We supply machines to contractors and hire fleets that mow road and river embankments. They want a radio-controlled tracked mower, so that nobody has to stand on the bank.

1. Cuts a 550 mm swath. Cutting height is set from the handset, from 30 to 130 mm, in 20 s or less, and the cutter stays level.
2. Drives up, down and across grass banks of 35 degrees, and stays put there with the power off.
3. Travels at 2.5 km/h or more and turns on the spot.
4. Works half a day, four hours, away from the mains. Crews carry petrol, and short stops to refill are fine.
5. On-board electrics at 24 V, to suit the fleets' chargers and test gear.
6. Goes between the sides of a light truck and under roadside barriers: at most 1,000 mm wide, 600 mm high, and 1,200 mm long at any cutting height.
7. Weighs no more than 200 kg.
8. Stops its tracks and cutter when the radio signal is lost, and from a control on the machine. Cutter guarding follows ISO 5395.
9. Its top is protected from low branches and from people leaning on it. The protection bears 400 N pressed down at any point.
10. Works in rain, dust and wet cuttings.
11. Fleet workshops have only hand tools. They must be able to change knives, drive parts and batteries, and take up track slack without removing the tracks.
12. We expect to take 500 a year.

---

**What a 35 degree bank asks**

I size the drive at the limit of 200 kg.

- Pull along the slope: 200 × 9.81 × sin 35° = 1,125 N, before track resistance.
- Grip: tan 35° = 0.70 between track and grass.
- Power-off hold: 563 N per track.
- Cutter: 2,800 rpm and a 275 mm radius give 81 m/s at the knife tips.

**Where the cutter and the power go**

| Choice | Taken | Alternative | Why it loses |
|---|---|---|---|
| Cutter position | between the tracks | ahead of them | 702 mm deck + 856 mm track = 1,558 mm long |
| Energy | petrol engine, generator, small battery | battery only | 4 h × 2.5 kW on average = 10 kWh; at 0.15 kWh/kg that is 67 kg, against 32 kg for engine, generator and lead blocks, and it can't be refilled on site |
| Engine position | on the moving deck, shaft straight into the cutter | on the frame | a belt would have to follow 129 mm of lift and 135 mm of forward swing |
| Track motors | high, at the peak of a triangular track | at axle height beside the deck | each motor reaches 147 mm inward, leaving 614 − 294 = 320 mm for the deck |

The tracks stand 770 mm apart on centres and are 130 mm wide, so the machine is 900 mm wide. The price is that they run over grass outside the 550 mm swath before it is cut.

**Track drive**

Each side has a 24 V, 500 W brushless motor with a 36:1 planetary reducer. It gives 62 N m rated and 124 N m peak at 69.5 rpm. The 12-tooth sprocket has a pitch radius of 12 × 60 / 2π = 114.6 mm.

- Speed: 7.28 rad/s × 0.1146 m = 0.83 m/s, or 3.0 km/h.
- Pull of both tracks: 2 × 62 / 0.1146 = 1,082 N rated, 2,164 N peak.
- Holding: 563 N × 0.1146 m / 36 = 1.8 N m at each motor's spring brake.

At full limit mass a long 35 degree climb therefore runs above the continuous rating. The reducers must change to 42:1, for 1,082 × 42 / 36 = 1,262 N rated at 2.6 km/h; whether the 137 N above the slope's pull covers track resistance is to be measured. The generator gives 1 kW, and two 12 V, 20 Ah blocks cover the peaks.

Four twin wheels a side run on sealed 6204 bearings. The end axles slide 30 mm in the beam, pushed outward by a screw at each end, so both ends can be set alike.

**Carrying the tracks**

Each track beam is welded to a 6 mm S355 side plate. Two rear cross members and a front member join the plates and rails, and the lower rear member sits just above the beams. With 800 N sideways on one track I estimate 120 MPa in the plate. If one track took all 1,125 N, that scales to 169 MPa. This is to be tested.

**Lifting a running engine**

Deck, engine, generator and cutter come to about 49 kg. They hang on four 202 mm trailing arms. The tie rods equal the 325 mm pivot spacing, so the deck stays level. Two actuators of 1,500 N push the front cranks, which a cross bar joins.

| Position | Weight moment | Actuator lever | Force each |
|---|---|---|---|
| Top | 481 N × 191 mm = 92 N m | 92 mm | 501 N |
| Bottom | 481 N × 56 mm = 27 N m | 68 mm | 200 N |

The screws lock themselves. The 85 mm stroke at 6 mm/s takes 14 s. A vertical slide would avoid the forward swing, but its guides would stand in the cuttings.

There is no float and no overload link. An actuator stalled at 1,500 N puts 195 MPa in its own S355 arm. A jam at one corner could bring both actuators onto one arm, 390 MPa, and bend it.

**Cutter and belt**

Two swinging knives of 42CrMo4 give way to stones. Each pulls about 0.15 kg × 0.224 m × (293 rad/s)² = 2.9 kN on its M10 bolt. The side walls clear the knives by 10 mm, and both they and the rear wall reach 4 mm below them. A slit rubber flap closes the front.

The generator slides 45 mm in slots, which lets the belt go on and tightens it. Three 50 mm ribs stiffen the deck. I estimate its first mode at 115 Hz against 47 Hz of running speed, to be tested.

**Making 500 a year**

This volume suits cut, folded and welded steel, with no dedicated moulds.

| Pieces | Material | Process | What it asks of the shape |
|---|---|---|---|
| Deck, track beams, ribs, lugs | S235, mostly 4 mm | laser, fold, weld | corner reliefs, locating slots |
| Side plates, cranks, knife carrier | S355, 6 mm | laser, weld | flat outlines |
| Rails, members, guard | S235 tube, 2 mm wall | saw, drill, weld | straight lengths, mitres, drain holes |
| Box body, lid, top cover, belt guard | DC01, 2 mm | laser, fold | 2 mm inside bends |
| Axles, pins, pulleys | C45 | turn; axle seats ground | round shapes, chamfers |
| Hubs, crank bosses | S235 | turn, weld, then finish the bore | stock left for boring after welding |
| Flaps, terminal cover | EPDM | die cut | flat outlines |

The frame and covers are powder coated. Pins, axles and wheels are zinc plated.

Bought parts include the engine, generator, gearmotors, actuators, tracks, bearings, batteries, controllers and connectors.

**Stopping and wiring**

A normally closed stop button and a self-holding relay feed the coils of the drive, ignition, starter and lift relays. A broken lead in this circuit acts like a pressed button. On loss of signal the processor drops them. But the engine stops only when its ignition is earthed, so a break in that lead to the deck leaves the cutter running. The ignition relay must move to the deck and earth the ignition when its coil loses current. The model below still lacks this and the other changes I call for; all of them must be in before release. The supply has a 125 A main fuse, since the two controllers can draw 100 A together.

Leads leave the box through keyed plugs on its front wall. Those to the deck hang in a slack turn that pays out as it sinks. Foam seals and louvred filters protect the box, and its floor drains.

**Building and servicing it**

1. Weld and coat the chassis, deck, guard and cranks.
2. Pin in the linkage, bolt on the gearmotors and fit the wheels.
3. Build up the deck, bring it in from below and bolt it to the arms through holes in the side plates.
4. Fit the sprockets last on each side, because they cover the rear hanger bolts. Then work the tracks on.
5. Fit the electrics, cover, guard and lid.

Six hand knobs free the lid, and two screws free the battery strap. Each knife hangs on one bolt.

**Check against the brief**

| Need | Verdict |
|---|---|
| 550 mm cut | met: 550 mm |
| Height 30 to 130 mm, level, 20 s | met: 23 to 152 mm, parallel arms, 14 s; a handset to match the receiver is still to be chosen |
| 35° banks | to be tested: grip, motor heat and engine oil supply; estimated tipping at 45° nose uphill with the deck raised, 56° downhill, 57° across |
| Hold with power off | to be tested: 1.8 N m per brake, or 1.5 with 42:1 reducers |
| 2.5 km/h, turning on the spot | to be tested: speed, since 42:1 reducers bring 3.0 km/h down to 2.57 and leave 3% for track slip, and turning on a bank |
| Four hours off the mains | to be tested; at the full 4.1 kW and 0.5 L/kWh the 1.4 L tank lasts about 40 min |
| 24 V | voltage met; there is no charging socket, so a mains charger has to connect at the poles, under the lid and strap; a fused charging socket must go on the outside of the box |
| Size | met: 900 wide, 530 high; 1,085 mm long at the lowest cut |
| 200 kg | specified at 165 kg; piece estimate nearer 178 kg without the mesh; to be weighed with it |
| Stops, ISO 5395 | not met with a broken ignition lead; the rest to be tested, including thrown objects |
| Protected top, 400 N | tubes and feet met: 170 MPa in the cross bar at its drain hole; box wall behind the rear feet to be tested; thin branches can pass between the bars, and so can a hand, so a lift-off steel mesh that bears 400 N at any point must close the gaps, at some cost in mass |
| Rain, dust | to be tested |
| Hand-tool service | met by bolts, knobs and tension screws, except for the belt: the cutter comes off first, and its bolt's high-strength threadlocker needs heat, so wedge-locking washers must replace it; to change a gearmotor, the track and top cover come off and the deck is lowered |
| 500 a year | to be tested in a first batch |

The weak spots I accept are the missing deck float, the deck's forward swing and the cutter's lack of clutch and brake. Its run-down time decides whether the last can stay; if it exceeds what ISO 5395 allows, the engine needs a flywheel brake. The stop button is small and must become a red 40 mm mushroom head that latches, and the actuators report no position.

design.py (build123d, millimetres) builds the pieces and their assembly, and ends with product, the parts list, where each made piece names the folder of its shop programs. Its other words: bodies: what moves as one, the first standing still; joins: how the copies of a body hold; joints: a tree, each at 0 in the pose drawn; holds_by: the pair that keeps a setting, or hand, or load; loops: pins that close a linkage; couples: gears, screws, belts and cables; rolls: how it runs on the floor; cables: drawn only; order: each copy with the way it comes from, and how far; show: about six seconds of the product at work; set: formed after fitting; along: threaded on before the wire is fixed; in_place: wound, tied or threaded where it sits; yearly: how many are made in a year; spec: the ratings, loads, sizes and flows of such a product; drives: what moves each axis; tools: tool points with their payload; unit: two parts of one bought reducer or screw. Part 1 of 4:

FILE: design.py
"""Radio-controlled tracked hybrid mower, 550 cut. x right, y forward, the crankshaft on the z axis."""
import math

from build123d import *


SIDES = (-1, 1)  # left, right
UP = (Align.CENTER, Align.CENTER, Align.MIN)
DOWN = (Align.CENTER, Align.CENTER, Align.MAX)
CLEAR = {3: 3.4, 4: 4.5, 5: 5.5, 6: 6.6, 8: 9, 10: 11, 12: 13}  # clearance holes
PITCH = {3: 0.5, 4: 0.7, 5: 0.8, 6: 1, 8: 1.25, 10: 1.5, 12: 1.75}
HEXAGON = {4: (7, 2.8, 3.2, 5), 5: (8, 3.5, 4.7, 6.4), 6: (10, 4, 5.2, 7), 8: (13, 5.3, 6.8, 9.2), 10: (16, 6.4, 8.4, 11.4), 12: (18, 7.5, 10.8, 14)}  # flats, head, nut, locknut
WASHER = {8: (8.4, 16, 1.6), 10: (10.5, 20, 2), 12: (13, 24, 2.5), 16: (17, 30, 3)}  # ISO 7089
CLINCH = {4: (5.4, 7.9, 2), 6: (8.7, 11, 4)}  # self-clinching nuts: hole, body, height
CLINCH_HOLE = CLINCH[6][0]
COVER_HOLE, LID_SLOT = 7, 12  # for M6, with room for the weldment's scatter
PLAY, END_PLAY = 0.2, 0.6  # beside each swinging plate, and between the shimmed cranks and the frame
SLIP = 0.2  # of a piece in the cut hole or slot that locates it for welding
LEAD, EDGE = 0.5, 0.3  # lead-in chamfers, broken edges
SHEET, SHEET_R = 2, 2  # covers, and their inner bend radius
VENT = 4  # in closed tubes

# Tracks and running gear
TRACK_X, TRACK_W, TRACK_PITCH, TRACK_LINKS = 385, 130, 60, 34
TRACK_T, LUG_H = 12, 12
WINDOW_W, WINDOW_L = 18, 30
HORN_GAP, HORN_W, HORN_H = 14, 7, 16
WHEEL_R, WHEEL_GAP, WHEEL_T, WHEEL_SLOT_R, WHEEL_SLOT_W = 76, 30, 8, 52, 24
WHEEL_SINK = 0.5  # the loaded rims press so far into the rubber
WHEEL_HUB_D, WHEEL_SEAT_D, WHEEL_HUB_BORE, WELD_LAND = 60, 56, 42, 5
WHEEL_FACE = WHEEL_GAP / 2 + WHEEL_T + WELD_LAND
BEARING_BORE, BEARING_D, BEARING_W, BEARING_RACE, BEARING_GRIP = 20, 47, 14, 28.6, 0.02  # 6204 in an N7 seat
AXLE_Z = WHEEL_R + TRACK_T + LUG_H
BEAM_Y, END_AXLE, MID_AXLE = -27, 328, 109
AXLES = [BEAM_Y + y for y in (-END_AXLE, -MID_AXLE, MID_AXLE, END_AXLE)]
DRIVE_Y, DRIVE_Z, SPROCKET_TEETH, SPROCKET_T = -118, 342, 12, 10
SPROCKET_R = SPROCKET_TEETH * TRACK_PITCH / (2 * math.pi) - TRACK_T / 2  # the track's inside lies on it
TOOTH_H, TOOTH_ROOT, TOOTH_TIP = 11, 24, 12

# Frame
SIDE_X, SIDE_T = 307, 6  # inner face of the side plates
SIDE_OUT = SIDE_X + SIDE_T
RAIL_W, RAIL_H, TUBE_WALL, TUBE_R = 25, 50, 2, 3
RAIL_X, RAIL_TOP, RAIL_REAR, FRONT = SIDE_X - RAIL_W / 2, 395, -45, 406
RAIL_Z = RAIL_TOP - RAIL_H / 2
BOX_FRONT, SIDE_TOP, SIDE_LOW, SIDE_NOSE = -357, 418, 118, 243
REAR_MEMBERS = [(BOX_FRONT + RAIL_W / 2, z) for z in (SIDE_TOP - RAIL_H / 2 - 4, 175)]  # the lower one ties the side plates together just above the track beams
BEAM_T, BEAM_W, BEAM_FLANGE, TENSION = 4, 112, 64, 30
BEAM_IN, BEAM_TOP = BEAM_W - 2 * BEAM_T, BEAM_FLANGE / 2 + 2 * BEAM_T
BEAM_X = SIDE_OUT + BEAM_W / 2
BEAM_OUT = SIDE_OUT + BEAM_W
AXLE_COLLAR, AXLE_THREAD, AXLE_PLAY = 25, 22, 1  # a twin enters its beam with this play, which a shim then fills
AXLE_CHIP_ROOM, AXLE_POINT = 6, 2  # drilled past the thread
AXLE_SHIFT = TRACK_X - BEAM_X
SPACERS = [BEAM_IN / 2 + AXLE_SHIFT - WHEEL_FACE, BEAM_IN / 2 - AXLE_SHIFT - WHEEL_FACE - AXLE_PLAY]  # inner, outer
SPACER_BORE, AXLE_SHIM = 20.5, (*WASHER[12][:2], AXLE_PLAY)  # the shim is picked from 0.5 to 2 thick to suit the beam
AXLE_ENDS = [s * (WHEEL_FACE + length - EDGE) for s, length in zip((1, -1), SPACERS)]
EYE_T, EYE_L, EYE_W, STUD_L, LUG_AT, LUG_T, LUG_W = 4, 34, 32, 120, 100, 4, 24  # a tensioner at each end of an end axle
STUD_OUT, STUD_IN = 15, SPACERS[0] / 2  # from the outer and from the inner cheek: room for a spanner
BEAM_WEB = END_AXLE - LUG_AT  # the inner nuts lie open from above
GUSSET_W, GUSSET_H, GUSSET_TIP = 100, 200, 14  # from the beam up to the rail, under the rear pivot

# Guard
GUARD, GUARD_TOP, GUARD_REAR = 25, 530, -452
GUARD_X, GUARD_Z = SIDE_OUT + GUARD / 2, GUARD_TOP - GUARD / 2
BAR_D, BAR_Y = 20, (-242, 232)
FRONT_FOOT_T, FRONT_FOOT_L, FOOT_OUT, FRONT_FOOT_BOLTS = 5, 72, 342, (345, 370)
FOOT_SLEEVE_D, FOOT_SLEEVE_WALL, FOOT_SLEEVE_L = 12, 1.5, RAIL_H - TUBE_WALL  # keeps the rail from crushing
REAR_FOOT_T, REAR_FOOT_Z, REAR_FOOT_L, REAR_FOOT_TIP, REAR_FOOT_H, REAR_FOOT_BOLTS = 4, 378, 72, 40, 52, 48
REAR_FOOT_Y, REAR_FOOT_BOLT_Z = GUARD_REAR + GUARD / 2, REAR_FOOT_Z + 40

# Top cover and control box
TOP = 480
COVER_W, COVER_FRONT, COVER_R, CUT_W, CUT_REAR, CUT_R = 592, -71, 45, 342, -206, 35
COVER_SCREW = (288, -80)
COVER_LIP_W, COVER_LIP_H, LIP_SCREW = 490, 28, (230, 463)
POST_T, POST_L, POST_LOW, POST_IN = 3, 42, 400, 280
BOX_W, BOX_REAR, BOX_FOLD, BOX_LOW, BOX_SLOPE, BOX_WALL = 534, -526, -431, 272, 30, 3
BOX_KNEE = TOP - (BOX_FOLD - BOX_REAR) * math.tan(math.radians(BOX_SLOPE))
BOX_IN, FLOOR, BULKHEAD = BOX_W / 2 - BOX_WALL, BOX_LOW + SHEET, BOX_FRONT - SHEET
BOX_LIP = 30
SEAL_GAP, GASKET_T, GASKET_W, GASKET_HOLE = 2, 3, 24, 9  # foam under the lid, squeezed by a third
SEAL_LIP, SEAL_DEPTH, GASKET_REACH = 1.5, 6, 14  # the edge seals butt on the gaskets so far from the knobs
BOX_INSET = SHEET + SEAL_GAP
DRAINS, DRAIN_D = [(s * x, y) for s in SIDES for x, y in ((245, -511), (194, -370))], 5
KNOB_X, KNOB_Y, KNOB_Z = (-252, 0, 252), -374, 288
PANEL_DOWN = 47  # the controls' line, down the slope
SWITCH_X, GAUGE_X, STOP_X, START_X = 72, 131, 184, 222
SWITCH_HOLE, GAUGE_CUT, STOP_D, START_D = 32, (48, 26), 12, 19
DATA_PLATE, DATA_PLATE_AT = (104, 76, 0.5), (-157, 372)
RIVET_D, RIVET_HOLE, PLATE_RIVETS = 2, 2.1, [(a * 48, b * 34) for a in SIDES for b in SIDES]
FLAP_W, FLAP_T, FLAP_LEAN, FLAP_TOP, REAR_FLAP_L, FRONT_FLAP_L = 540, 3, 20, -504, 165, 106
STRIP_W, STRIP_H, STRIP_SCREWS = 520, 20, [120 * k for k in range(-2, 3)]
FLAP_SCREW_DOWN = 6 + STRIP_H / 2  # from the fold
FLAP_FINGERS = 6

BATTERY, BATTERY_NOTCH, BATTERY_POST, BATTERY_POLE = (181, 77, 167), (24, 22, 18), 3, (76, -28)  # 12 V 20 Ah block, its poles sunk in two corners
BATTERY_X, BATTERY_Y = BATTERY[0] / 2 + 0.25, BULKHEAD - BATTERY[1] / 2
POLE_Y, POLE_Z, INNER_POLE, OUTER_POLE = BATTERY_Y + BATTERY_POLE[1], FLOOR + BATTERY[2] - BATTERY_NOTCH[2] + BATTERY_POST, BATTERY_X - BATTERY_POLE[0], BATTERY_X + BATTERY_POLE[0]
TAB_T, LUG_L, FUSE_STUD = 1.5, 22, 27
STRAP_W, STRAP_T, STRAP_Y, STRAP_FOOT = 20, 3, -400, 22
STRAP_IN = BATTERY[0] + 2
STRAP_SCREW_X = STRAP_IN + 14
PAD, PAD_SQUEEZED, PAD_X = (40, 20, 8), 5.8, (40, 155)  # foam
MAT_T, MAT_WING = 2, 26  # the rubber cover over the poles and the main fuse
STRAP_H = BATTERY[2] + MAT_T + PAD_SQUEEZED
CHOCK_L, CHOCK_H, CHOCK_FOOT, CHOCK_Y = 340, 20, 12, BULKHEAD - BATTERY[1] - 1.5
BOARD, BOARD_Y, STANDOFF_L = (190, 60, 1.6), -480, 10
BOARD_HOLES = [(x, y) for x in (-90, 0, 90) for y in (-25, 25)]
BOARD_PLUGS = {"supply": (76, 23), "right lift": (62, 23), "left lift": (-76, 23), "ignition": (48, 23), "relays": (33, 23), "fan": (87, 6),
               "right drive": (74, -23), "left drive": (-74, -23), "panel": (54, -23), "receiver": (-50, 23)}
CONTROLLER, CONTROLLER_AT = (124, 56, 26), (165, -480)
REGULATOR, REGULATOR_AT = (76, 46, 26), (-234, -411)
EAR, EAR_T = 12, 3
RELAY, RELAY_X, RELAY_Y, RELAY_EAR = (30, 30, 32), 222, (-425, -388), 23
RECEIVER, RECEIVER_AT = (26, 46, 14), (-240, 392)
AERIAL_AT, AERIAL_D, AERIAL_L, AERIAL_THREAD = (-246, -468), 10, 52, 6  # under the floor, clear of the steel and behind the rubber flap
FUSE_BOX, FUSE_BOX_AT = (30, 46, 22), (240, 392)
FAN, FAN_T, FAN_PITCH, FAN_AT = 60, 25, 50, (-440, 342)
FILTER_T, FILTER_EAR, FILTER_D, FILTER_MAT = 10, 4, 56, 4
SOCKETS = [(204, 340, 24), (243, 340, 24), (205, 435, 14)]  # x, z and thread: engine or generator, track motor, actuator
SOCKET_TAIL, SOCKET_FLANGE, SOCKET_NOSE, PLUG_END = 14, 3, 14, {24: 58, 14: 44}

# Gearmotor, along its axis from the side plate's inner face
RATIO = 36
FLANGE_D, FLANGE_T, FLANGE_PCD, REDUCER_D, REDUCER_L, SNOUT_D, SNOUT_L = 100, 14, 82, 90, 62, 62, 34
MOTOR_D, MOTOR_L, BRAKE_D, BRAKE_L = 104, 60, 84, 25
SHAFT_D, SHAFT_STEP = 25, 30
HUB_D, HUB_L, HUB_STEP_D, HUB_STEP_L = 45, 45, 40, 10
KEY = {25: (8, 7, 4, 3.3), 20: (6, 6, 3.5, 2.8)}  # DIN 6885: width, height, depth in shaft, depth in hub
END_WASHER_D, END_WASHER_T = 38, 6
HUB_X = TRACK_X + SPROCKET_T / 2 - HUB_L

# Lift
PIVOT_Y, PIVOT_Z, TIE_L = 322, 360, 325
LEVER, LEVER_LEAN, TIE_R, CROSS_R = 95, 15, 62, 38
ARM, ARM_DROP, ARM_W, LEVER_W, CRANK_T = 202, 22, 26, 34, 6
ARM_ELBOW = (-97, -84)  # the rear arm passes under the gearmotor
CRANK_HUB_X, CRANK_HUB_D = 248, 26
FRONT_CRANK_X, REAR_CRANK_X, TIE_X = 249, 272, 264
PIN_D, PIN_HEAD_D, PIN_HEAD_T, PIN_L, PIN_SPLIT = 16, 22, 4, 72, 3.2
BUSH_D, BUSH_L, BUSH_FLANGE, BUSH_T = 18, 12, 24, 1
SHIM = (16, 22, 2)  # DIN 988, picked from 0.5 to 4 thick to suit the weldments
CRANK_HUB_L = SIDE_X - RAIL_W - SHIM[2] - END_PLAY - BUSH_T - CRANK_HUB_X
SPLIT_X = CRANK_HUB_X - BUSH_T - WASHER[16][2] - END_PLAY - PIN_SPLIT / 2
TIE_D, TIE_BEND, TIE_HOOK, TIE_HOOK_THREAD, TIE_TAIL, TIE_THREAD = 8, 9, 27, 12, 38, 36  # the plain shank lies in the swivel, and the thread behind it only pulls
SWIVEL_D, SWIVEL_IN, SWIVEL_SEAT, SWIVEL_THREAD = 14, 12, 10, 12
RELIEF_D, RELIEF_W = 6.2, 2  # behind an M8 thread
SLEEVE_D, SLEEVE_BORE, HANGER_PLAY = 14, 10.2, 1.5  # the arms float so far each way on the hangers' sleeves
ACTUATOR_X, ACTUATOR_Y, ACTUATOR_Z = 280, 52, 465
STROKE, CLOSED, ROD_D, ROD_EYE, LUG_EYE, ACTUATOR_EYE_T = 85, 215, 20, 10.2, 6.2, 12
ROD_BOLT_D, ROD_BOLT_L, ROD_BOLT_THREAD, ROD_BOLT_HEAD = 10, 45, 13, (16, 7, 5)  # ISO 7379 shoulder screw
ROD_BOLT_X = ACTUATOR_X + ROD_D / 2 + PLAY
BOSS_D, BOSS_X, BOSS_L = 18, ROD_BOLT_X - ROD_BOLT_L, ROD_BOLT_L - ROD_D - 2 * PLAY
CLEVIS_W, CLEVIS_H, CLEVIS_L, CLEVIS_BASE, CLEVIS_R = 20, 25, 37, 14, 8
CLEVIS_PIN = SIDE_X - PLAY - ACTUATOR_X


def polar(r, degrees):
    return (r * math.cos(math.radians(degrees)), r * math.sin(math.radians(degrees)))


ROD_POINT, TIE_POINT, CROSS_POINT = (polar(r, 90 - LEVER_LEAN) for r in (LEVER, TIE_R, CROSS_R))
ARM_POINT = polar(ARM, 180 + ARM_DROP)
ROD_Y, ROD_Z = PIVOT_Y + ROD_POINT[0], PIVOT_Z + ROD_POINT[1]
EXTENDED = math.hypot(ROD_Y - ACTUATOR_Y, ROD_Z - ACTUATOR_Z)
ROD_WAY = Vector(0, ROD_Y - ACTUATOR_Y, ROD_Z - ACTUATOR_Z).normalized()
PIVOTS = (PIVOT_Y, PIVOT_Y - TIE_L)
TIE_Y, TIE_Z = PIVOT_Y + TIE_POINT[0], PIVOT_Z + TIE_POINT[1]
HANGER_Z = PIVOT_Z + ARM_POINT[1]

# Deck and cutter
DECK_TOP, DECK_W, DECK_FRONT, DECK_REAR, DECK_T = 250, 578, 380, -322, 4
DECK_SKIRT, DECK_LIP, DECK_SEAM = 112, 32, 0.3  # the side and rear walls reach 4 below the knives (ISO 5395)
DECK_UNDER = DECK_TOP - DECK_T
RIB_H, RIB_X, RIB_Y = 50, 112, 135
HANGER_W, HANGER_TAB = 44, 24
PATCH, PATCH_AT = (96, 190, 0.5), (226, 279)
ENGINE_BOLTS, ENGINE_HOLE = [polar(203 / 2, a) for a in (90, 210, 330)], 76.4  # 203 mm engine flange with a pilot of 76
GENERATOR_Y, GENERATOR_D, GENERATOR_H, GENERATOR_EARS, GENERATOR_SHAFT = -235, 130, 105, 82, 20
BELT_FITTING, BELT_TAKE_UP = 20, 25  # the generator slides so far forward and rearward
SHOULDER_Z, PULLEY_W, PULLEY_D, BELT_D, GROOVE_R = 224, 25, 94, 86, 35
BELT_W, BELT_H, BELT_PITCH_H, BELT_ANGLE = 13, 8, 3.3, 34  # section A in an ISO 4183 groove, datum diameter under 118
PULLEY_Z = SHOULDER_Z - PULLEY_W
CUTTER_Z = PULLEY_Z - HUB_L
CARRIER_T, CARRIER_W, KNIFE_PIVOT, CUT_RADIUS = 6, 80, 190, 275
CARRIER_Z = CUTTER_Z + HUB_STEP_L - CARRIER_T
KNIFE_T, KNIFE_W, KNIFE_DROP, KNIFE_CRANK, KNIFE_KNEE, KNIFE_EDGE, KNIFE_BEVEL = 4, 50, 12, 30, 24, 52, 28
KNIFE_L = CUT_RADIUS - KNIFE_PIVOT
SHIELD_W, SHIELD_H, SHIELD_FRONT, SHIELD_REAR, SHIELD_TAB, SHIELD_X, SHIELD_Y = 116, 65, 55, -314, 26, 71, (-285, -140)  # belt guard
CLIP_AT, CLIP_D, CLIP_WALL, CLIP_W, CLIP_TAB, CLIP_T = (190, -200), 10, 2, 12, 15, 1.6  # holds the deck's leads

# Engine, above the deck's top
SHROUD_LOW, SHROUD_TOP, SHROUD_R, SHROUD_FRONT, SHROUD_REAR, FAN_OPENING = 128, 200, 118, 208, -76, 150
GRILLE_TOP, GRILLE_R, GRILLE_FOOT = 240, 77, 103
GRILLE_SCREWS = [polar(104, a) for a in (90, 210, 330)]
TANK_TOP, TANK_REAR, FUEL_CAP, OIL_CAP = 190, -150, (-108, -111), (146, -59)
TANK_LOW = 72  # the bottom of the 1.4 litre tank
CLEANER_LOW, CLEANER_TOP, CLEANER_KNOB = 118, 200, (-136, 134)
STARTER_AT = (130, -4)


def at(origin, z=(0, 0, 1), x=None):
    """The place of a piece whose own z and x point these ways."""
    return Location(Plane(origin, x or ((0, 1, 0) if abs(Vector(z).X) > 0.9 else (1, 0, 0)), z))


def upright(side, x, thick, y=0, z=0):
    """A plate that stands lengthwise, its inner face x from the middle."""
    return at((x if side > 0 else -x - thick, y, z), (1, 0, 0))


def across(side, x, y, z, way=1):
    """On a crosswise axis, pointing outward (way 1) or inward."""
    return at((side * x, y, z), (side * way, 0, 0))


def panel(x):
    """On the lid's slope, in the line of the controls."""
    return at((0, BOX_FOLD, TOP), (0, *polar(1, 90 + BOX_SLOPE))) * Location((x, -PANEL_DOWN, 0))


def folded(points, thick, radius, plane=Plane.YZ):
    """The section of a folded sheet: one face follows the points, and the metal lies to their left."""
    p = [Vector(*q) for q in points]
    ways = [(b - a).normalized() for a, b in zip(p, p[1:])]
    left = [Vector(-w.Y, w.X) for w in ways]
    other = [q + (a + b) * (thick / (1 + a.dot(b))) for q, a, b in zip(p, left[:1] + left, left + left[-1:])]
    with BuildSketch() as section:
        Polygon(*[(q.X, q.Y) for q in p + other[::-1]], align=None)
        for q, o, a, b in zip(p[1:], other[1:], ways, ways[1:]):
            outer, inner = (q, o) if a.cross(b).Z > 0 else (o, q)
            fillet(section.vertices().sort_by_distance(outer)[0], radius + thick)
            fillet(section.vertices().sort_by_distance(inner)[0], radius)
    return plane * section.sketch


def half_section(*points):
    """Radii and heights of a round piece, ready to revolve about z."""
    with BuildSketch(Plane.XZ) as section:
        Polygon(*points, align=None)
    return section.sketch


def rounded(*corners):
    """An outline through (x, y, radius) corners."""
    with BuildSketch() as outline:
        Polygon(*[c[:2] for c in corners], align=None)
        for x, y, r in corners:
            if r:
                fillet(outline.vertices().sort_by_distance((x, y))[0], r)
    face = outline.face()
    return face if face.normal_at().Z > 0 else -face


def box_tube(w, h):
    """Cold-formed steel tube, lying along y."""
    with BuildSketch(Plane.XZ) as section:
        RectangleRounded(w, h, TUBE_R)
        RectangleRounded(w - 2 * TUBE_WALL, h - 2 * TUBE_WALL, TUBE_R - TUBE_WALL, mode=Mode.SUBTRACT)
    return section.sketch


def keyway(bore):
    """The keyway of a hub, toward +x."""
    width, _, _, depth = KEY[bore]
    with BuildSketch() as way:
        Rectangle(bore / 2 + depth, width, align=(Align.MIN, Align.CENTER))
    return way.sketch


def key_seat(d, z, length):
    """The mouth of a shaft's keyway, at its floor, toward +x."""
    width, _, depth, _ = KEY[d]
    with BuildSketch(Plane((d / 2 - depth, 0, z), (0, 0, 1), (1, 0, 0))) as seat:
        SlotOverall(length, width)
    return seat.sketch


# ---------------------------------------------------------------- frame

def make_side_plate():
    """About the drive's axis; x is forward and y up."""
    low, rail, ear = SIDE_LOW, RAIL_TOP - SIDE_T, 16
    with BuildPart() as plate:
        with BuildSketch():
            with Locations((-DRIVE_Y, -DRIVE_Z)):
                add(rounded((BOX_FRONT, SIDE_TOP, 2), (BOX_FRONT, low, 6), (SIDE_NOSE, low, 6),  # lower edge
                            (SIDE_NOSE, 150, 20), (150, 330, 40), (150, rail, 6), (ACTUATOR_Y + 2 * ear, rail, 10), (ACTUATOR_Y + ear, ACTUATOR_Z + ear, 12),
                            (ACTUATOR_Y - ear, ACTUATOR_Z + ear, 12), (ACTUATOR_Y - 2 * ear, rail, 10), (RAIL_REAR, rail, 10), (COVER_FRONT + 6, SIDE_TOP, 6)))
            with Locations((ACTUATOR_Y - DRIVE_Y, ACTUATOR_Z - DRIVE_Z)):
                Circle(SLEEVE_D / 2 + 0.2, mode=Mode.SUBTRACT)
            with Locations((PIVOTS[1] - DRIVE_Y, PIVOT_Z - DRIVE_Z)):
                Circle(PIN_HEAD_D / 2 + 2, mode=Mode.SUBTRACT)  # for the rear pin's head
            with Locations(*[(y + ARM_POINT[0] - DRIVE_Y, HANGER_Z - DRIVE_Z) for y in PIVOTS]):
                Circle(14, mode=Mode.SUBTRACT)  # for the hangers' bolts and their socket wrench
            with Locations(*[(y - DRIVE_Y, z - DRIVE_Z) for y, z in REAR_MEMBERS]):
                Circle(VENT, mode=Mode.SUBTRACT)
            Circle(SNOUT_D / 2 + 0.2, mode=Mode.SUBTRACT)  # the reducer's pilot
            with PolarLocations(FLANGE_PCD / 2, 4, 45):
                Circle(CLEAR[8] / 2, mode=Mode.SUBTRACT)
        extrude(amount=SIDE_T)
    return plate.part


def make_side_rail(side):
    """The origin is in the middle of the front mitre."""
    corner = FRONT - RAIL_W / 2
    with BuildPart() as rail:
        extrude(Pos(0, RAIL_W) * box_tube(RAIL_W, RAIL_H), amount=corner - RAIL_REAR + RAIL_W)
        split(bisect_by=Plane((0, 0, 0), z_dir=(side, -1, 0)))
        with BuildSketch(Plane.YZ):
            with Locations(*[(y - corner, PIVOT_Z - RAIL_Z) for y in PIVOTS]):
                Circle(PIN_D / 2 + 0.1)
        extrude(amount=RAIL_W, both=True, mode=Mode.SUBTRACT)
        with Locations(*[(0, y - corner) for y in FRONT_FOOT_BOLTS]):
            Cylinder(CLEAR[8] / 2, RAIL_H, mode=Mode.SUBTRACT)
            Cylinder(FOOT_SLEEVE_D / 2 + 0.25, RAIL_H, align=UP, mode=Mode.SUBTRACT)
    return rail.part


def make_left_rail():
    return make_side_rail(-1)


def make_right_rail():
    return make_side_rail(1)


def make_front_member():
    with BuildPart() as member:
        extrude(box_tube(RAIL_W, RAIL_H), amount=SIDE_X, both=True)
        for s in SIDES:
            split(bisect_by=Plane((0, s * RAIL_X, 0), z_dir=(1, -s, 0)))
    return member.part


def make_rear_member():
    with BuildPart() as member:
        extrude(box_tube(RAIL_W, RAIL_H), amount=SIDE_X, both=True)
    return member.part


def make_track_beam():
    """An inverted channel round the wheels."""
    half, top, ends = BEAM_W / 2, BEAM_TOP, END_AXLE + TENSION / 2
    with BuildPart() as beam:
        extrude(folded([(half, 0), (half, top), (-half, top), (-half, 0)], BEAM_T, BEAM_T, Plane.XZ), amount=BEAM_WEB, both=True)
        with BuildSketch(Plane.YZ.offset(-half), Plane.YZ.offset(half - BEAM_T)):
            SlotCenterToCenter(2 * ends, BEAM_FLANGE)
        extrude(amount=BEAM_T)
        with BuildSketch(Plane.YZ):
            with Locations((-END_AXLE, 0), (END_AXLE, 0)):
                SlotCenterToCenter(TENSION, CLEAR[12])
            with Locations((-MID_AXLE, 0), (MID_AXLE, 0)):
                Circle(CLEAR[12] / 2)
        extrude(amount=half, both=True, mode=Mode.SUBTRACT)
        with BuildSketch(Plane.XY.offset(top)):
            with Locations((AXLE_SHIFT, -MID_AXLE), (AXLE_SHIFT, MID_AXLE)):
                RectangleRounded(WHEEL_GAP + 2 * WHEEL_T + 8, 2 * WHEEL_R - 6, 5)
        extrude(amount=-BEAM_T, mode=Mode.SUBTRACT)
    return beam.part


def make_tension_lug():
    """Stands on the beam along its edge x = 0."""
    with BuildPart() as lug:
        with BuildSketch():
            add(rounded((0, -15, 0), (LUG_W, -15, 5), (LUG_W, 15, 5), (0, 15, 0)))
            with Locations((STUD_OUT, 0)):
                Circle(CLEAR[8] / 2, mode=Mode.SUBTRACT)
        extrude(amount=LUG_T)
    return lug.part


def make_tension_eye():
    """An angle under the axle's bolt."""
    half = EYE_W / 2
    with BuildPart() as eye:
        extrude(folded([(0, 0), (EYE_L, 0), (EYE_L, LUG_W)], EYE_T, EYE_T, Plane.XZ), amount=half, both=True)
        extrude(rounded((0, -half, 0), (0, half, 0), (-half, half, half - 1), (-half, -half, half - 1)), amount=EYE_T)
        Cylinder(CLEAR[12] / 2, EYE_T, align=UP, mode=Mode.SUBTRACT)
    return eye.part


def make_beam_rib():
    """Closes the channel at each end of its web, and bears the inner tensioner's nut."""
    half, top, low, corner = BEAM_IN / 2 - SLIP, BEAM_TOP - BEAM_T, -BEAM_FLANGE / 2, BEAM_T + 2
    with BuildPart() as rib:
        with BuildSketch():
            Polygon((-half, low), (half, low), (half, top - corner), (half - corner, top), (corner - half, top), (-half, top - corner), align=None)
            with Locations((STUD_IN - BEAM_IN / 2, 0)):
                Circle(CLEAR[8] / 2, mode=Mode.SUBTRACT)
        extrude(amount=LUG_T)
    return rib.part


def make_gusset():
    """Stands on the beam's web against the side plate, and clears the seam between them."""
    relief = 2 * BEAM_T + 2
    with BuildPart() as gusset:
        with BuildSketch():
            Polygon((relief, 0), (GUSSET_W, 0), (GUSSET_W, relief), (GUSSET_TIP, GUSSET_H), (0, GUSSET_H), (0, relief), align=None)
        extrude(amount=BEAM_T)
    return gusset.part


def make_cover_post(side):
    """The origin is under the cover's screw."""
    back, low = SIDE_X - COVER_SCREW[0], POST_LOW - TOP + SHEET
    path = [(back, low), (back, 0), (POST_IN - COVER_SCREW[0], 0)]
    with BuildPart() as post:
        extrude(folded([(side * x, z) for x, z in path][::side], POST_T, POST_T, Plane.XZ.offset(COVER_SCREW[1] - COVER_FRONT)), amount=POST_L, dir=(0, -1, 0))
        Cylinder(CLINCH_HOLE / 2, POST_T, align=DOWN, mode=Mode.SUBTRACT)
    return post.part


def make_left_post():
    return make_cover_post(-1)


def make_right_post():
    return make_cover_post(1)


# ---------------------------------------------------------------- guard

GUARD_SPAN = FRONT - GUARD_REAR - GUARD
FRONT_LEG, REAR_LEG = GUARD_Z - RAIL_TOP - FRONT_FOOT_T, GUARD_Z - REAR_FOOT_Z


def make_guard_rail():
    with BuildPart() as rail:
        extrude(box_tube(GUARD, GUARD), amount=GUARD_SPAN / 2 + GUARD, both=True)
        for s in SIDES:
            split(bisect_by=Plane((0, s * GUARD_SPAN / 2, 0), z_dir=(0, -s, 1)))
    return rail.part


def make_guard_leg(length):
    """From the middle of its mitre along -y."""
    with BuildPart() as leg:
        extrude(Pos(0, GUARD) * box_tube(GUARD, GUARD), amount=length + GUARD)
        split(bisect_by=Plane((0, 0, 0), z_dir=(0, -1, 1)))
    return leg.part


def make_front_leg():
    return make_guard_leg(FRONT_LEG)


def make_rear_leg():
    return make_guard_leg(REAR_LEG)


def make_round_bar(half):
    with BuildPart() as bar:
        with BuildSketch(Plane.YZ):
            Circle(BAR_D / 2)
            Circle(BAR_D / 2 - TUBE_WALL, mode=Mode.SUBTRACT)
        extrude(amount=half, both=True)
        Cylinder(VENT / 2, BAR_D, align=DOWN, mode=Mode.SUBTRACT)
    return bar.part


def make_guard_bar():
    return make_round_bar(SIDE_OUT)


def make_front_foot():
    """The origin is under the leg."""
    leg_y = FRONT - GUARD / 2
    inner, outer, front = SIDE_X - RAIL_W - GUARD_X, FOOT_OUT - GUARD_X, GUARD / 2 + 4
    with BuildPart() as foot:
        with BuildSketch():
            add(rounded((inner, front - FRONT_FOOT_L - 4, 5), (outer, front - FRONT_FOOT_L - 4, 5), (outer, front, 3), (inner, front, 3)))
            Circle(VENT, mode=Mode.SUBTRACT)
            with Locations(*[(RAIL_X - GUARD_X, y - leg_y) for y in FRONT_FOOT_BOLTS]):
                Circle(CLEAR[8] / 2, mode=Mode.SUBTRACT)
        extrude(amount=FRONT_FOOT_T)
    return foot.part


def make_foot_sleeve():
    return make_ring(FOOT_SLEEVE_D - 2 * FOOT_SLEEVE_WALL, FOOT_SLEEVE_D, FOOT_SLEEVE_L)


def make_rear_foot():
    """A tapered angle on the box's wall; the origin is in its corner, level with the leg's end."""
    t, out, half, tip = REAR_FOOT_T, FOOT_OUT - BOX_W / 2, REAR_FOOT_L / 2, REAR_FOOT_TIP / 2
    with BuildPart() as foot:
        extrude(folded([(0, REAR_FOOT_H), (0, -t), (out, -t)], t, t, Plane.XZ), amount=half, both=True)
        extrude(rounded((0, -half, 0), (5 * t, -half, 0), (out, -tip, 3), (out, tip, 3), (5 * t, half, 0), (0, half, 0)), amount=REAR_FOOT_H, both=True, mode=Mode.INTERSECT)
        with BuildSketch(Plane.YZ):
            with Locations(*[(s * REAR_FOOT_BOLTS / 2, REAR_FOOT_BOLT_Z - REAR_FOOT_Z) for s in SIDES]):
                Circle(CLEAR[8] / 2)
        extrude(amount=t, mode=Mode.SUBTRACT)
        with Locations((GUARD_X - BOX_W / 2, 0)):
            Cylinder(VENT, t, align=DOWN, mode=Mode.SUBTRACT)
    return foot.part


# ---------------------------------------------------------------- cover and control box

FLOOR_SCREWS = ([(s * CONTROLLER_AT[0] + e * (CONTROLLER[0] - EAR) / 2, CONTROLLER_AT[1]) for s in SIDES for e in SIDES]
                + [(REGULATOR_AT[0], REGULATOR_AT[1] + e * (REGULATOR[0] - EAR) / 2) for e in SIDES]
                + [(RELAY_X + RELAY_EAR, y) for y in RELAY_Y])
STRAP_SCREWS = [(s * STRAP_SCREW_X, STRAP_Y) for s in SIDES]
STANDOFFS, STANDOFF_D = [(x, BOARD_Y + y) for x, y in BOARD_HOLES], 4.2


def make_top_cover():
    """In the frame's x and y, its top on z = 0."""
    half, rear, front, cut = COVER_W / 2, BOX_FRONT + SHEET + SHEET_R, COVER_FRONT, CUT_W / 2
    with BuildPart() as cover:
        extrude(rounded((-half, front, 2), (-half, rear, COVER_R), (half, rear, COVER_R), (half, front, 2),
                        (cut, front, 2), (cut, CUT_REAR, CUT_R), (-cut, CUT_REAR, CUT_R), (-cut, front, 2)), amount=-SHEET)
        extrude(folded([(rear + COVER_R, 0), (BOX_FRONT, 0), (BOX_FRONT, -COVER_LIP_H)], SHEET, SHEET_R), amount=COVER_LIP_W / 2, both=True)
        with Locations(*[(s * COVER_SCREW[0], COVER_SCREW[1]) for s in SIDES]):
            Cylinder(COVER_HOLE / 2, SHEET, align=DOWN, mode=Mode.SUBTRACT)
        with Locations(*[at((s * LIP_SCREW[0], BOX_FRONT, LIP_SCREW[1] - TOP), (0, 1, 0)) for s in SIDES]):
            Cylinder(CLINCH_HOLE / 2, SHEET, align=UP, mode=Mode.SUBTRACT)
    return cover.part


def make_box_body():
    """Top flange, front wall, floor and rear lip in one sheet, in the frame's coordinates."""
    rear, top = BOX_REAR + BOX_INSET, TOP - BOX_INSET
    with BuildPart() as body:
        extrude(folded([(rear, BOX_LOW + BOX_LIP), (rear, BOX_LOW), (BOX_FRONT, BOX_LOW), (BOX_FRONT, top), (BOX_FRONT - BOX_LIP, top)], SHEET, SHEET_R), amount=BOX_IN, both=True)
        with Locations(*[(x, KNOB_Y, top) for x in KNOB_X], *[at((x, rear, KNOB_Z), (0, -1, 0)) for x in KNOB_X]):
            Cylinder(CLINCH_HOLE / 2, SHEET, align=DOWN, mode=Mode.SUBTRACT)
        with BuildSketch(Plane.XZ.offset(-BOX_FRONT)):
            for x, z, d in SOCKETS:
                with Locations((-x, z), (x, z)):
                    Circle(d / 2 + 0.15)
            with Locations(*[(s * LIP_SCREW[0], LIP_SCREW[1]) for s in SIDES]):
                Circle(COVER_HOLE / 2)
        extrude(amount=SHEET, mode=Mode.SUBTRACT)
        with BuildSketch(Plane.XY.offset(BOX_LOW)):
            with Locations(*FLOOR_SCREWS):
                Circle(CLINCH[4][0] / 2)
            with Locations(*STRAP_SCREWS):
                Circle(CLINCH_HOLE / 2)
            with Locations(*STANDOFFS):
                Circle(STANDOFF_D / 2)
            with Locations(*DRAINS):
                Circle(DRAIN_D / 2)
            with Locations(AERIAL_AT):
                Circle(CLEAR[AERIAL_THREAD] / 2)
        extrude(amount=SHEET, mode=Mode.SUBTRACT)
    return body.part


def box_outline(inset):
    """The box from the side, so far inside the lid's outer face."""
    fold, knee = BOX_FOLD + inset * math.tan(math.radians(BOX_SLOPE / 2)), BOX_KNEE - inset * math.tan(math.radians(45 - BOX_SLOPE / 2))
    return rounded((BOX_FRONT, BOX_LOW, 2), (BOX_FRONT, TOP - inset, 2), (fold, TOP - inset, 3), (BOX_REAR + inset, knee, 3), (BOX_REAR + inset, BOX_LOW, 2))


def make_box_wall():
    """In the frame's y and z. Both walls have a filtered vent: in on the right, out on the left."""
    with BuildPart() as wall:
        with BuildSketch():
            add(box_outline(BOX_INSET))
            with Locations(FAN_AT):
                with GridLocations(FAN_PITCH, FAN_PITCH, 2, 2):
                    Circle(CLEAR[4] / 2, mode=Mode.SUBTRACT)
            for rise, length in ((-20, 34), (-12, 48), (-4, 54), (4, 54), (12, 48), (20, 34)):
                with Locations((FAN_AT[0], FAN_AT[1] + rise)):
                    SlotOverall(length, 4.5, mode=Mode.SUBTRACT)
            with Locations(*[(REAR_FOOT_Y + s * REAR_FOOT_BOLTS / 2, REAR_FOOT_BOLT_Z) for s in SIDES]):
                Circle(CLEAR[8] / 2, mode=Mode.SUBTRACT)
        extrude(amount=BOX_WALL)
    return wall.part


def make_box_lid():
    """In the frame's coordinates."""
    with BuildPart() as lid:
        extrude(folded([(BULKHEAD, TOP), (BOX_FOLD, TOP), (BOX_REAR, BOX_KNEE), (BOX_REAR, BOX_LOW - SHEET)], SHEET, SHEET_R), amount=BOX_W / 2, both=True)
        with BuildSketch(*[Plane(place) for place in KNOBS]):
            SlotOverall(LID_SLOT, COVER_HOLE, rotation=90)
        extrude(amount=-SHEET, mode=Mode.SUBTRACT)
        with BuildSketch(Plane(panel(0))):
            for x, d in ((SWITCH_X, SWITCH_HOLE), (STOP_X, STOP_D), (START_X, START_D)):
                with Locations((x, 0)):
                    Circle(d / 2 + 0.1)
            with Locations((GAUGE_X, 0)):
                RectangleRounded(GAUGE_CUT[0] + 0.4, GAUGE_CUT[1] + 0.4, 0.5)
        extrude(amount=-SHEET, mode=Mode.SUBTRACT)
        with Locations(*RIVETS):
            Cylinder(RIVET_HOLE / 2, DATA_PLATE[2] + SHEET, align=DOWN, mode=Mode.SUBTRACT)
    return lid.part


def make_lid_gasket():
    """Stuck on the box's top flange and on its rear lip."""
    with BuildPart() as gasket:
        with BuildSketch():
            with Locations((0, GASKET_W / 2 - GASKET_REACH)):
                RectangleRounded(BOX_W, GASKET_W, 1)
            with Locations(*[(x, 0) for x in KNOB_X]):
                Circle(GASKET_HOLE / 2, mode=Mode.SUBTRACT)
        extrude(amount=GASKET_T)
    return gasket.part


def make_edge_seal():
    """A bought channel on the wall's edge, from one gasket to the other."""
    with BuildPart() as seal:
        with BuildSketch(Plane.XY.offset(-SEAL_LIP)):
            add(box_outline(BOX_INSET - GASKET_T))
            add(box_outline(BOX_INSET + SEAL_DEPTH), mode=Mode.SUBTRACT)
            with Locations((KNOB_Y - GASKET_REACH, KNOB_Z + GASKET_REACH)):
                Rectangle(TOP, TOP, align=(Align.MAX, Align.MIN), mode=Mode.INTERSECT)
        extrude(amount=BOX_WALL + 2 * SEAL_LIP)
        extrude(box_outline(BOX_INSET), amount=BOX_WALL, mode=Mode.SUBTRACT)
    return seal.part


def make_data_plate():
    with BuildPart() as plate:
        with BuildSketch():
            RectangleRounded(*DATA_PLATE[:2], 2)
            with Locations(*PLATE_RIVETS):
                Circle(RIVET_HOLE / 2, mode=Mode.SUBTRACT)
        extrude(amount=DATA_PLATE[2])
    return plate.part


FLAP_FACE = at((0, 0, 0), (0, *polar(1, 180 - FLAP_LEAN))) * Location((0, -FLAP_SCREW_DOWN, 0))


def make_flap_angle():
    """Under the box's floor."""
    with BuildPart() as angle:
        extrude(folded([(18, 0), (0, 0), polar(FLAP_SCREW_DOWN + STRIP_H / 2, 270 - FLAP_LEAN)], SHEET, SHEET_R), amount=STRIP_W / 2, both=True)
        with Locations(*[FLAP_FACE * Location((x, 0, 0)) for x in STRIP_SCREWS]):
            Cylinder(CLEAR[6] / 2, SHEET, align=DOWN, mode=Mode.SUBTRACT)
    return angle.part


def make_flap(length, fingers):
    """Hangs along -y from its row of screws."""
    with BuildPart() as flap:
        with BuildSketch():
            with Locations((0, STRIP_H / 2 - length / 2)):
                RectangleRounded(FLAP_W, length, 6)
            with Locations(*[(x, 0) for x in STRIP_SCREWS]):
                Circle(CLEAR[6] / 2, mode=Mode.SUBTRACT)
            for k in range(1, fingers):
                with Locations((FLAP_W * (k / fingers - 0.5), -length)):
                    SlotOverall(2 * (length - STRIP_H), 4, rotation=90, mode=Mode.SUBTRACT)
        extrude(amount=FLAP_T)
    return flap.part


def make_rear_flap():
    return make_flap(REAR_FLAP_L, 1)


def make_front_flap():
    return make_flap(FRONT_FLAP_L, FLAP_FINGERS)


def make_flap_strip():
    with BuildPart() as strip:
        with BuildSketch():
            RectangleRounded(STRIP_W, STRIP_H, 3)
            with Locations(*[(x, 0) for x in STRIP_SCREWS]):
                Circle(CLEAR[6] / 2, mode=Mode.SUBTRACT)
        extrude(amount=SHEET)
    return strip.part


def make_battery_strap():
    """Over both batteries."""
    foot = STRAP_IN + STRAP_FOOT
    with BuildPart() as strap:
        extrude(folded([(-foot, 0), (-STRAP_IN, 0), (-STRAP_IN, STRAP_H), (STRAP_IN, STRAP_H), (STRAP_IN, 0), (foot, 0)], STRAP_T, STRAP_T, Plane.XZ), amount=STRAP_W / 2, both=True)
        with Locations(*[(x, 0) for x, _ in STRAP_SCREWS]):
            Cylinder(CLEAR[6] / 2, STRAP_T, align=UP, mode=Mode.SUBTRACT)
    return strap.part


def make_battery_pad():
    """Stuck under the strap, which squeezes it by a good quarter."""
    with BuildPart() as pad:
        with BuildSketch():
            RectangleRounded(*PAD[:2], 2)
        extrude(amount=PAD[2])
    return pad.part


def make_terminal_cover():
    """Lies over the sunk poles and the main fuse, and comes off only with the strap."""
    half, wing, front, step, rear = BATTERY[0], BATTERY[0] + MAT_WING, STRAP_W / 2 + 2, -STRAP_W / 2 - 3, CHOCK_Y - STRAP_Y
    with BuildPart() as cover:
        extrude(rounded((-wing, rear, 3), (wing, rear, 3), (wing, step, 3), (half, step, 2), (half, front, 3), (-half, front, 3), (-half, step, 2), (-wing, step, 3)), amount=MAT_T)
    return cover.part


def make_battery_chock():
    """An angle on the floor that keeps the batteries from sliding rearward on a slope."""
    with BuildPart() as chock:
        extrude(folded([(-CHOCK_FOOT, 0), (0, 0), (0, CHOCK_H)], SHEET, SHEET_R), amount=CHOCK_L / 2, both=True)
    return chock.part


def make_control_board():
    with BuildPart() as board:
        with BuildSketch():
            RectangleRounded(*BOARD[:2], 3)
            with Locations(*BOARD_HOLES):
                Circle(3.2 / 2, mode=Mode.SUBTRACT)
        extrude(amount=BOARD[2])
    return board.part


# ---------------------------------------------------------------- running gear

TRACK_WHEELS = [(Vector(AXLES[0], AXLE_Z), WHEEL_R), (Vector(AXLES[-1], AXLE_Z), WHEEL_R), (Vector(DRIVE_Y, DRIVE_Z), SPROCKET_R)]


def track_line(out):
    """The closed line that lies so far outside the track's inner face, from the sprocket's top rearward."""
    rear, front, drive = TRACK_WHEELS
    leave = lambda a, b: math.degrees(math.atan2((b[0] - a[0]).Y, (b[0] - a[0]).X) - math.acos((a[1] - b[1]) / (b[0] - a[0]).length)) % 360
    down, along, up = leave(drive, rear), leave(rear, front), leave(front, drive) + 360
    point = lambda wheel, angle: wheel[0] + Vector(*polar(wheel[1] + out, angle))
    arcs = [(drive, 90, down), (rear, down, along), (front, along, up), (drive, up, 450)]
    edges = []
    for k, (wheel, a, b) in enumerate(arcs):
        if k:
            edges.append(Edge.make_line(point(arcs[k - 1][0], a), point(wheel, a)))
        edges.append(Edge.make_three_point_arc(point(wheel, a), point(wheel, (a + b) / 2), point(wheel, b)))
    return edges


def make_track():
    """As it lies on its wheels: x is forward, y up and z across."""
    cords, stations = track_line(TRACK_T / 2), []
    for k in range(2 * TRACK_LINKS):
        s = k * sum(e.length for e in cords) / (2 * TRACK_LINKS)
        for edge in cords:
            if s <= edge.length:
                break
            s -= edge.length
        way = edge.tangent_at(s / edge.length)
        stations.append(Location(Plane(edge.position_at(s / edge.length), way, (way.Y, -way.X, 0))))
    half = TRACK_W / 2
    with BuildPart() as link:  # two tread lugs outside, two guide horns inside
        extrude(rounded((-26, 12, 0), (10, 12, 0), (12, 33, 0), (24, 43, 0), (26, half + 8, 0), (-10, half + 8, 0), (-12, 53, 0), (-24, 43, 0)), amount=TRACK_T / 2 + LUG_H, taper=24)
        with BuildSketch(Plane.XZ.offset(-HORN_GAP / 2)):
            Polygon((-13, 0), (-5, -TRACK_T / 2 - HORN_H), (5, -TRACK_T / 2 - HORN_H), (13, 0), align=None)
        extrude(amount=HORN_W, dir=(0, 1, 0))
        mirror(about=Plane.XZ)
        Box(TRACK_PITCH, TRACK_W, TRACK_PITCH, mode=Mode.INTERSECT)
    with BuildPart() as track:
        extrude(Face(Wire(track_line(TRACK_T)), [Wire(track_line(0))]), amount=half, both=True)
        extrude(Face(Wire(track_line(TRACK_T + 3)), [Wire(track_line(1))]), amount=13, both=True)  # the raised middle band
        with Locations(*stations[::2]):
            add(link.part)
        with Locations(*stations[1::2]):
            Box(WINDOW_L, WINDOW_W, 3 * TRACK_T, mode=Mode.SUBTRACT)
        extrude(Face(Wire(track_line(TRACK_T + LUG_H - 0.01))), amount=TRACK_W, both=True, mode=Mode.INTERSECT)
    return track.part


def make_wheel():
    """One of a twin, welded on its hub."""
    with BuildPart() as wheel:
        with BuildSketch():
            Circle(WHEEL_R + WHEEL_SINK)
            Circle(WHEEL_SEAT_D / 2 + SLIP / 2, mode=Mode.SUBTRACT)
            for k in range(4):
                SlotArc(Edge.make_three_point_arc(*[polar(WHEEL_SLOT_R, 90 * k + a) for a in (-23, 0, 23)]), WHEEL_SLOT_W, mode=Mode.SUBTRACT)
        extrude(amount=WHEEL_T)
    return wheel.part


def make_wheel_hub():
    """Joins both wheels of a twin on two bearings."""
    seat, r, bore = (BEARING_D - BEARING_GRIP) / 2, WHEEL_SEAT_D / 2, WHEEL_HUB_BORE / 2
    end = [(WHEEL_HUB_D / 2, WHEEL_GAP / 2), (r, WHEEL_GAP / 2), (r, WHEEL_FACE - LEAD), (r - LEAD, WHEEL_FACE), (seat + LEAD, WHEEL_FACE), (seat, WHEEL_FACE - LEAD), (seat, AXLE_SEAT), (bore, AXLE_SEAT)]
    with BuildPart() as hub:
        revolve(half_section(*end, *[(x, -z) for x, z in end[::-1]]), Axis.Z)
    return hub.part


AXLE_SEAT = WHEEL_FACE - BEARING_W

def make_axle():
    """The collar between the bearings is centred on z = 0."""
    r, collar, (b, a) = BEARING_BORE / 2, AXLE_COLLAR / 2, AXLE_ENDS
    with BuildPart() as axle:
        revolve(half_section((0, a), (r - 1, a), (r, a + 1), (r, -AXLE_SEAT), (collar, -AXLE_SEAT), (collar, AXLE_SEAT), (r, AXLE_SEAT), (r, b - 1), (r - 1, b), (0, b)), Axis.Z)
        for z, s in ((a, 1), (b, -1)):  # M12
            depths = ((0, 0), (6, 0), (6, AXLE_THREAD), (5.1, AXLE_THREAD), (5.1, AXLE_THREAD + AXLE_CHIP_ROOM), (0, AXLE_THREAD + AXLE_CHIP_ROOM + AXLE_POINT))
            revolve(half_section(*[(x, z + s * depth) for x, depth in depths]), Axis.Z, mode=Mode.SUBTRACT)
    return axle.part


def make_ring(bore, outside, length):
    with BuildPart() as ring:
        with BuildSketch():
            Circle(outside / 2)
            Circle(bore / 2, mode=Mode.SUBTRACT)
        extrude(amount=length)
    return ring.part


def make_inner_spacer():
    """On an end axle the inner tensioner's stud is welded to it."""
    return make_sleeve(SPACER_BORE, AXLE_COLLAR, SPACERS[0], LEAD)


def make_outer_spacer():
    return make_sleeve(SPACER_BORE, AXLE_COLLAR, SPACERS[1], LEAD)


def make_sprocket():
    root, tip = SPROCKET_R - 2, SPROCKET_R + TOOTH_H
    tooth = rounded((root, -TOOTH_ROOT / 2, 0), (tip, -TOOTH_TIP / 2, 4), (tip, TOOTH_TIP / 2, 4), (root, TOOTH_ROOT / 2, 0))
    with BuildPart() as sprocket:
        with BuildSketch():
            Circle(SPROCKET_R)
            with PolarLocations(0, SPROCKET_TEETH, 180 / SPROCKET_TEETH):
                add(tooth)
            Circle(HUB_STEP_D / 2 + 0.1, mode=Mode.SUBTRACT)
            for k in range(4):
                SlotArc(Edge.make_three_point_arc(*[polar(66, 90 * k + a) for a in (-18, 0, 18)]), 42, mode=Mode.SUBTRACT)
        extrude(amount=SPROCKET_T)
    return sprocket.part


def make_keyed_hub():
    """For both sprockets and the cutter."""
    r, step, bore, z = HUB_D / 2, HUB_STEP_D / 2, SHAFT_D / 2, HUB_L - HUB_STEP_L
    with BuildPart() as hub:
        revolve(half_section((bore + LEAD, 0), (r - LEAD, 0), (r, LEAD), (r, z), (step, z), (step, HUB_L - LEAD), (step - LEAD, HUB_L), (bore + LEAD, HUB_L), (bore, HUB_L - LEAD), (bore, LEAD)), Axis.Z)
        extrude(keyway(SHAFT_D), amount=HUB_L, mode=Mode.SUBTRACT)
    return hub.part


def make_end_washer():
    return make_ring(CLEAR[10], END_WASHER_D, END_WASHER_T)


# ---------------------------------------------------------------- lift

def make_crank(points, lever_w, arm):
    """A bell crank about its pivot: an upright lever with holes at points, and the arm that trails to the deck."""
    with BuildPart() as crank:
        with BuildSketch():
            SlotArc(arm, ARM_W)
            SlotArc(Edge.make_line((0, 0), points[0][0]), lever_w)
            Circle(CRANK_HUB_D / 2 + 7)
            with Locations(ARM_POINT):
                Circle(ARM_W / 2 + 2)
                Circle(SLEEVE_D / 2 + 0.2, mode=Mode.SUBTRACT)
            Circle(CRANK_HUB_D / 2 + 0.1, mode=Mode.SUBTRACT)
            for point, d in points:
                with Locations(point):
                    Circle(d / 2, mode=Mode.SUBTRACT)
        extrude(amount=CRANK_T)
    return crank.part


def make_front_crank():
    """Its holes locate the rod's boss and the cross bar for welding."""
    return make_crank([(ROD_POINT, BOSS_D + SLIP), (TIE_POINT, TIE_D + 0.4), (CROSS_POINT, BAR_D + SLIP)], LEVER_W, Edge.make_line((0, 0), ARM_POINT))


def make_rear_crank():
    return make_crank([(TIE_POINT, SWIVEL_SEAT + 0.3)], ARM_W, Edge.make_three_point_arc((0, 0), ARM_ELBOW, ARM_POINT))


def make_cross_bar():
    return make_round_bar(FRONT_CRANK_X + CRANK_T)


def make_sleeve(bore, outside, length, edge=EDGE):
    a, b, c = bore / 2, outside / 2, edge
    with BuildPart() as sleeve:
        revolve(half_section((a + c, 0), (b - c, 0), (b, c), (b, length - c), (b - c, length), (a + c, length), (a, length - c), (a, c)), Axis.Z)
    return sleeve.part


def make_crank_hub():
    return make_sleeve(BUSH_D, CRANK_HUB_D, CRANK_HUB_L)


def make_rod_boss():
    """Runs through its crank, and is reamed for the shoulder of the rod's bolt, whose thread then bears no bending."""
    return make_sleeve(ROD_BOLT_D, BOSS_D, BOSS_L)


def make_hanger_sleeve():
    return make_sleeve(SLEEVE_BORE, SLEEVE_D, CRANK_T + 2 * HANGER_PLAY)


def make_clevis_sleeve():
    return make_sleeve(SLEEVE_BORE, SLEEVE_D, SIDE_T + 2 * PLAY)


def make_knife_sleeve():
    return make_sleeve(SLEEVE_BORE, SLEEVE_D, KNIFE_T + 2 * PLAY)


PIN_R = PIN_D / 2 - 0.04


def make_pivot_pin():
    """The head bears on z = 0."""
    head = PIN_HEAD_D / 2
    with BuildPart() as pin:
        revolve(half_section((0, -PIN_L), (PIN_R - 1, -PIN_L), (PIN_R, 1 - PIN_L), (PIN_R, 0), (head, 0), (head, PIN_HEAD_T - LEAD), (head - LEAD, PIN_HEAD_T), (0, PIN_HEAD_T)), Axis.Z)
        with Locations(at((0, 0, SPLIT_X - SIDE_X), (1, 0, 0))):
            Cylinder(PIN_SPLIT / 2, PIN_HEAD_D, mode=Mode.SUBTRACT)
    return pin.part


def make_tie_rod():
    """M8 at both ends. The hook points along +x from the origin, the rod runs along -y."""
    with BuildPart() as rod:
        with BuildLine() as path:
            FilletPolyline((0, -TIE_L - TIE_TAIL), (0, 0), (TIE_HOOK, 0), radius=TIE_BEND)
        with BuildSketch(Plane.XZ.offset(TIE_L + TIE_TAIL)):
            Circle(TIE_D / 2)
        sweep(path=path.wire())
    return rod.part


SWIVEL_FACE = REAR_CRANK_X - PLAY - TIE_X
SWIVEL_SHOULDER = SWIVEL_FACE + CRANK_T + 2 * PLAY
SWIVEL_FLATS = SWIVEL_D - 3


def make_swivel():
    """The tie rod passes through it along x, and the deck's weight holds a flat against the rod's nuts; the M8 end points outward."""
    r, seat, end = SWIVEL_D / 2, SWIVEL_SEAT / 2, SWIVEL_SHOULDER + SWIVEL_THREAD
    with BuildPart() as swivel:
        revolve(half_section((0, -SWIVEL_IN), (r - LEAD, -SWIVEL_IN), (r, LEAD - SWIVEL_IN), (r, SWIVEL_FACE), (seat, SWIVEL_FACE), (seat, SWIVEL_SHOULDER),
                             (RELIEF_D / 2, SWIVEL_SHOULDER), (RELIEF_D / 2, SWIVEL_SHOULDER + RELIEF_W), (4, SWIVEL_SHOULDER + RELIEF_W), (4, end - 0.8), (3.2, end), (0, end)), Axis.Z)
        with Locations(*[(s * (SWIVEL_FLATS + r) / 2, 0, 0) for s in SIDES]):
            Box(r, SWIVEL_D, 2 * end, mode=Mode.SUBTRACT)
        Cylinder((TIE_D + PLAY) / 2, SWIVEL_D, rotation=(0, 90, 0), mode=Mode.SUBTRACT)
    return swivel.part


def make_clevis():
    """Its base bears on z = 0 and is tapped M10; the pin lies along y."""
    with BuildPart() as clevis:
        extrude(Plane.XZ * rounded((-CLEVIS_W / 2, 0, 0), (-CLEVIS_W / 2, -CLEVIS_L, CLEVIS_R), (CLEVIS_W / 2, -CLEVIS_L, CLEVIS_R), (CLEVIS_W / 2, 0, 0)), amount=CLEVIS_H / 2, both=True)
        with Locations((0, 0, -CLEVIS_BASE)):
            Box(CLEVIS_W, ACTUATOR_EYE_T + 2 * PLAY, CLEVIS_L, align=DOWN, mode=Mode.SUBTRACT)
        Cylinder(10 / 2, CLEVIS_BASE, align=DOWN, mode=Mode.SUBTRACT)
        with Locations(at((0, 0, -CLEVIS_PIN), (0, 1, 0))):
            Cylinder(LUG_EYE / 2, CLEVIS_H, mode=Mode.SUBTRACT)
    return clevis.part


# ---------------------------------------------------------------- deck and cutter

SHIELD_SCREWS = [(s * SHIELD_X, y) for s in SIDES for y in SHIELD_Y]
CLIP_SCREWS = [(s * (CLIP_AT[0] + CLIP_TAB), CLIP_AT[1]) for s in SIDES]


def make_deck():
    """One sheet with four folded edges, its rear corners welded shut; the origin is on its top, on the crankshaft."""
    half, t, corner = DECK_W / 2, DECK_T, 2 * DECK_T + 2
    with BuildPart() as deck:
        with BuildSketch():
            with Locations((0, (DECK_FRONT + DECK_REAR) / 2)):
                Rectangle(DECK_W - 2 * corner, DECK_FRONT - DECK_REAR - 2 * corner)
        extrude(amount=-t)
        extrude(folded([(half, -DECK_SKIRT), (half, 0), (-half, 0), (-half, -DECK_SKIRT)], t, t, Plane.XZ.offset(corner - DECK_FRONT)), amount=DECK_FRONT - DECK_REAR - 2 * corner, dir=(0, -1, 0))
        extrude(folded([(DECK_FRONT, -DECK_LIP), (DECK_FRONT, 0), (DECK_REAR, 0), (DECK_REAR, -DECK_SKIRT)], t, t), amount=half - corner, both=True)
        with BuildSketch(Plane.XY.offset(-corner)):  # the walls run on to meet edge to edge
            with Locations((0, DECK_REAR + t / 2)):
                Rectangle(DECK_W - 2 * (t + DECK_SEAM), t)
            with Locations(*[(s * (half - t / 2), DECK_REAR + t + DECK_SEAM) for s in SIDES]):
                Rectangle(t, corner, align=(Align.CENTER, Align.MIN))
        extrude(amount=corner - DECK_SKIRT)
        with BuildSketch():
            Circle(ENGINE_HOLE / 2)
            with Locations(*ENGINE_BOLTS):
                Circle(CLEAR[10] / 2)
            with Locations((0, GENERATOR_Y + (BELT_FITTING - BELT_TAKE_UP) / 2)):
                SlotCenterToCenter(BELT_FITTING + BELT_TAKE_UP, 44, rotation=90)
                with Locations((-GENERATOR_EARS, 0), (GENERATOR_EARS, 0)):
                    SlotCenterToCenter(BELT_FITTING + BELT_TAKE_UP, CLEAR[10], rotation=90)
            with Locations(*SHIELD_SCREWS, *CLIP_SCREWS):
                Circle(CLINCH_HOLE / 2)
            with Locations(*[(s * (x - HANGER_PLAY - CRANK_T / 2), y) for s, x, y in HANGERS]):
                Rectangle(CRANK_T + 2 * SLIP, HANGER_TAB + 2 * SLIP)
        extrude(amount=-t, mode=Mode.SUBTRACT)
        with Locations(*[at((x, DECK_FRONT, -FLAP_SCREW_DOWN), (0, 1, 0)) for x in STRIP_SCREWS]):
            Cylinder(CLEAR[6] / 2, t, align=DOWN, mode=Mode.SUBTRACT)
    return deck.part


def make_deck_rib(length, corners):
    """Hangs from y = 0; at the ends named in corners it clears the deck's fold."""
    relief = DECK_T + 2
    with BuildPart() as rib:
        with BuildSketch() as outline:
            Rectangle(length, RIB_H, align=(Align.CENTER, Align.MAX))
            chamfer([v for v in outline.vertices().group_by(Axis.Y)[-1] if math.copysign(1, v.X) in corners], relief)
        extrude(amount=DECK_T)
    return rib.part


LONG_RIB = RIB_Y - DECK_REAR - DECK_T


def make_cross_rib():
    """From skirt to skirt under the front hangers."""
    return make_deck_rib(DECK_W - 2 * (DECK_T + SLIP), SIDES)


def make_long_rib():
    """From the rear wall to the cross rib, beside the engine's and the generator's bolts."""
    return make_deck_rib(LONG_RIB - SLIP, (-1,))


def make_hanger():
    """A lug about its bolt; its tab stands in a slot of the deck."""
    low = DECK_TOP - HANGER_Z
    with BuildPart() as lug:
        with BuildSketch():
            add(rounded((-HANGER_W / 2, low, 0), (HANGER_W / 2, low, 0), (12, 14, 11), (-12, 14, 11)))
            with Locations((0, low)):
                Rectangle(HANGER_TAB, 2 * (DECK_T - 1))
            Circle(CLEAR[10] / 2, mode=Mode.SUBTRACT)
        extrude(amount=CRANK_T)
    return lug.part
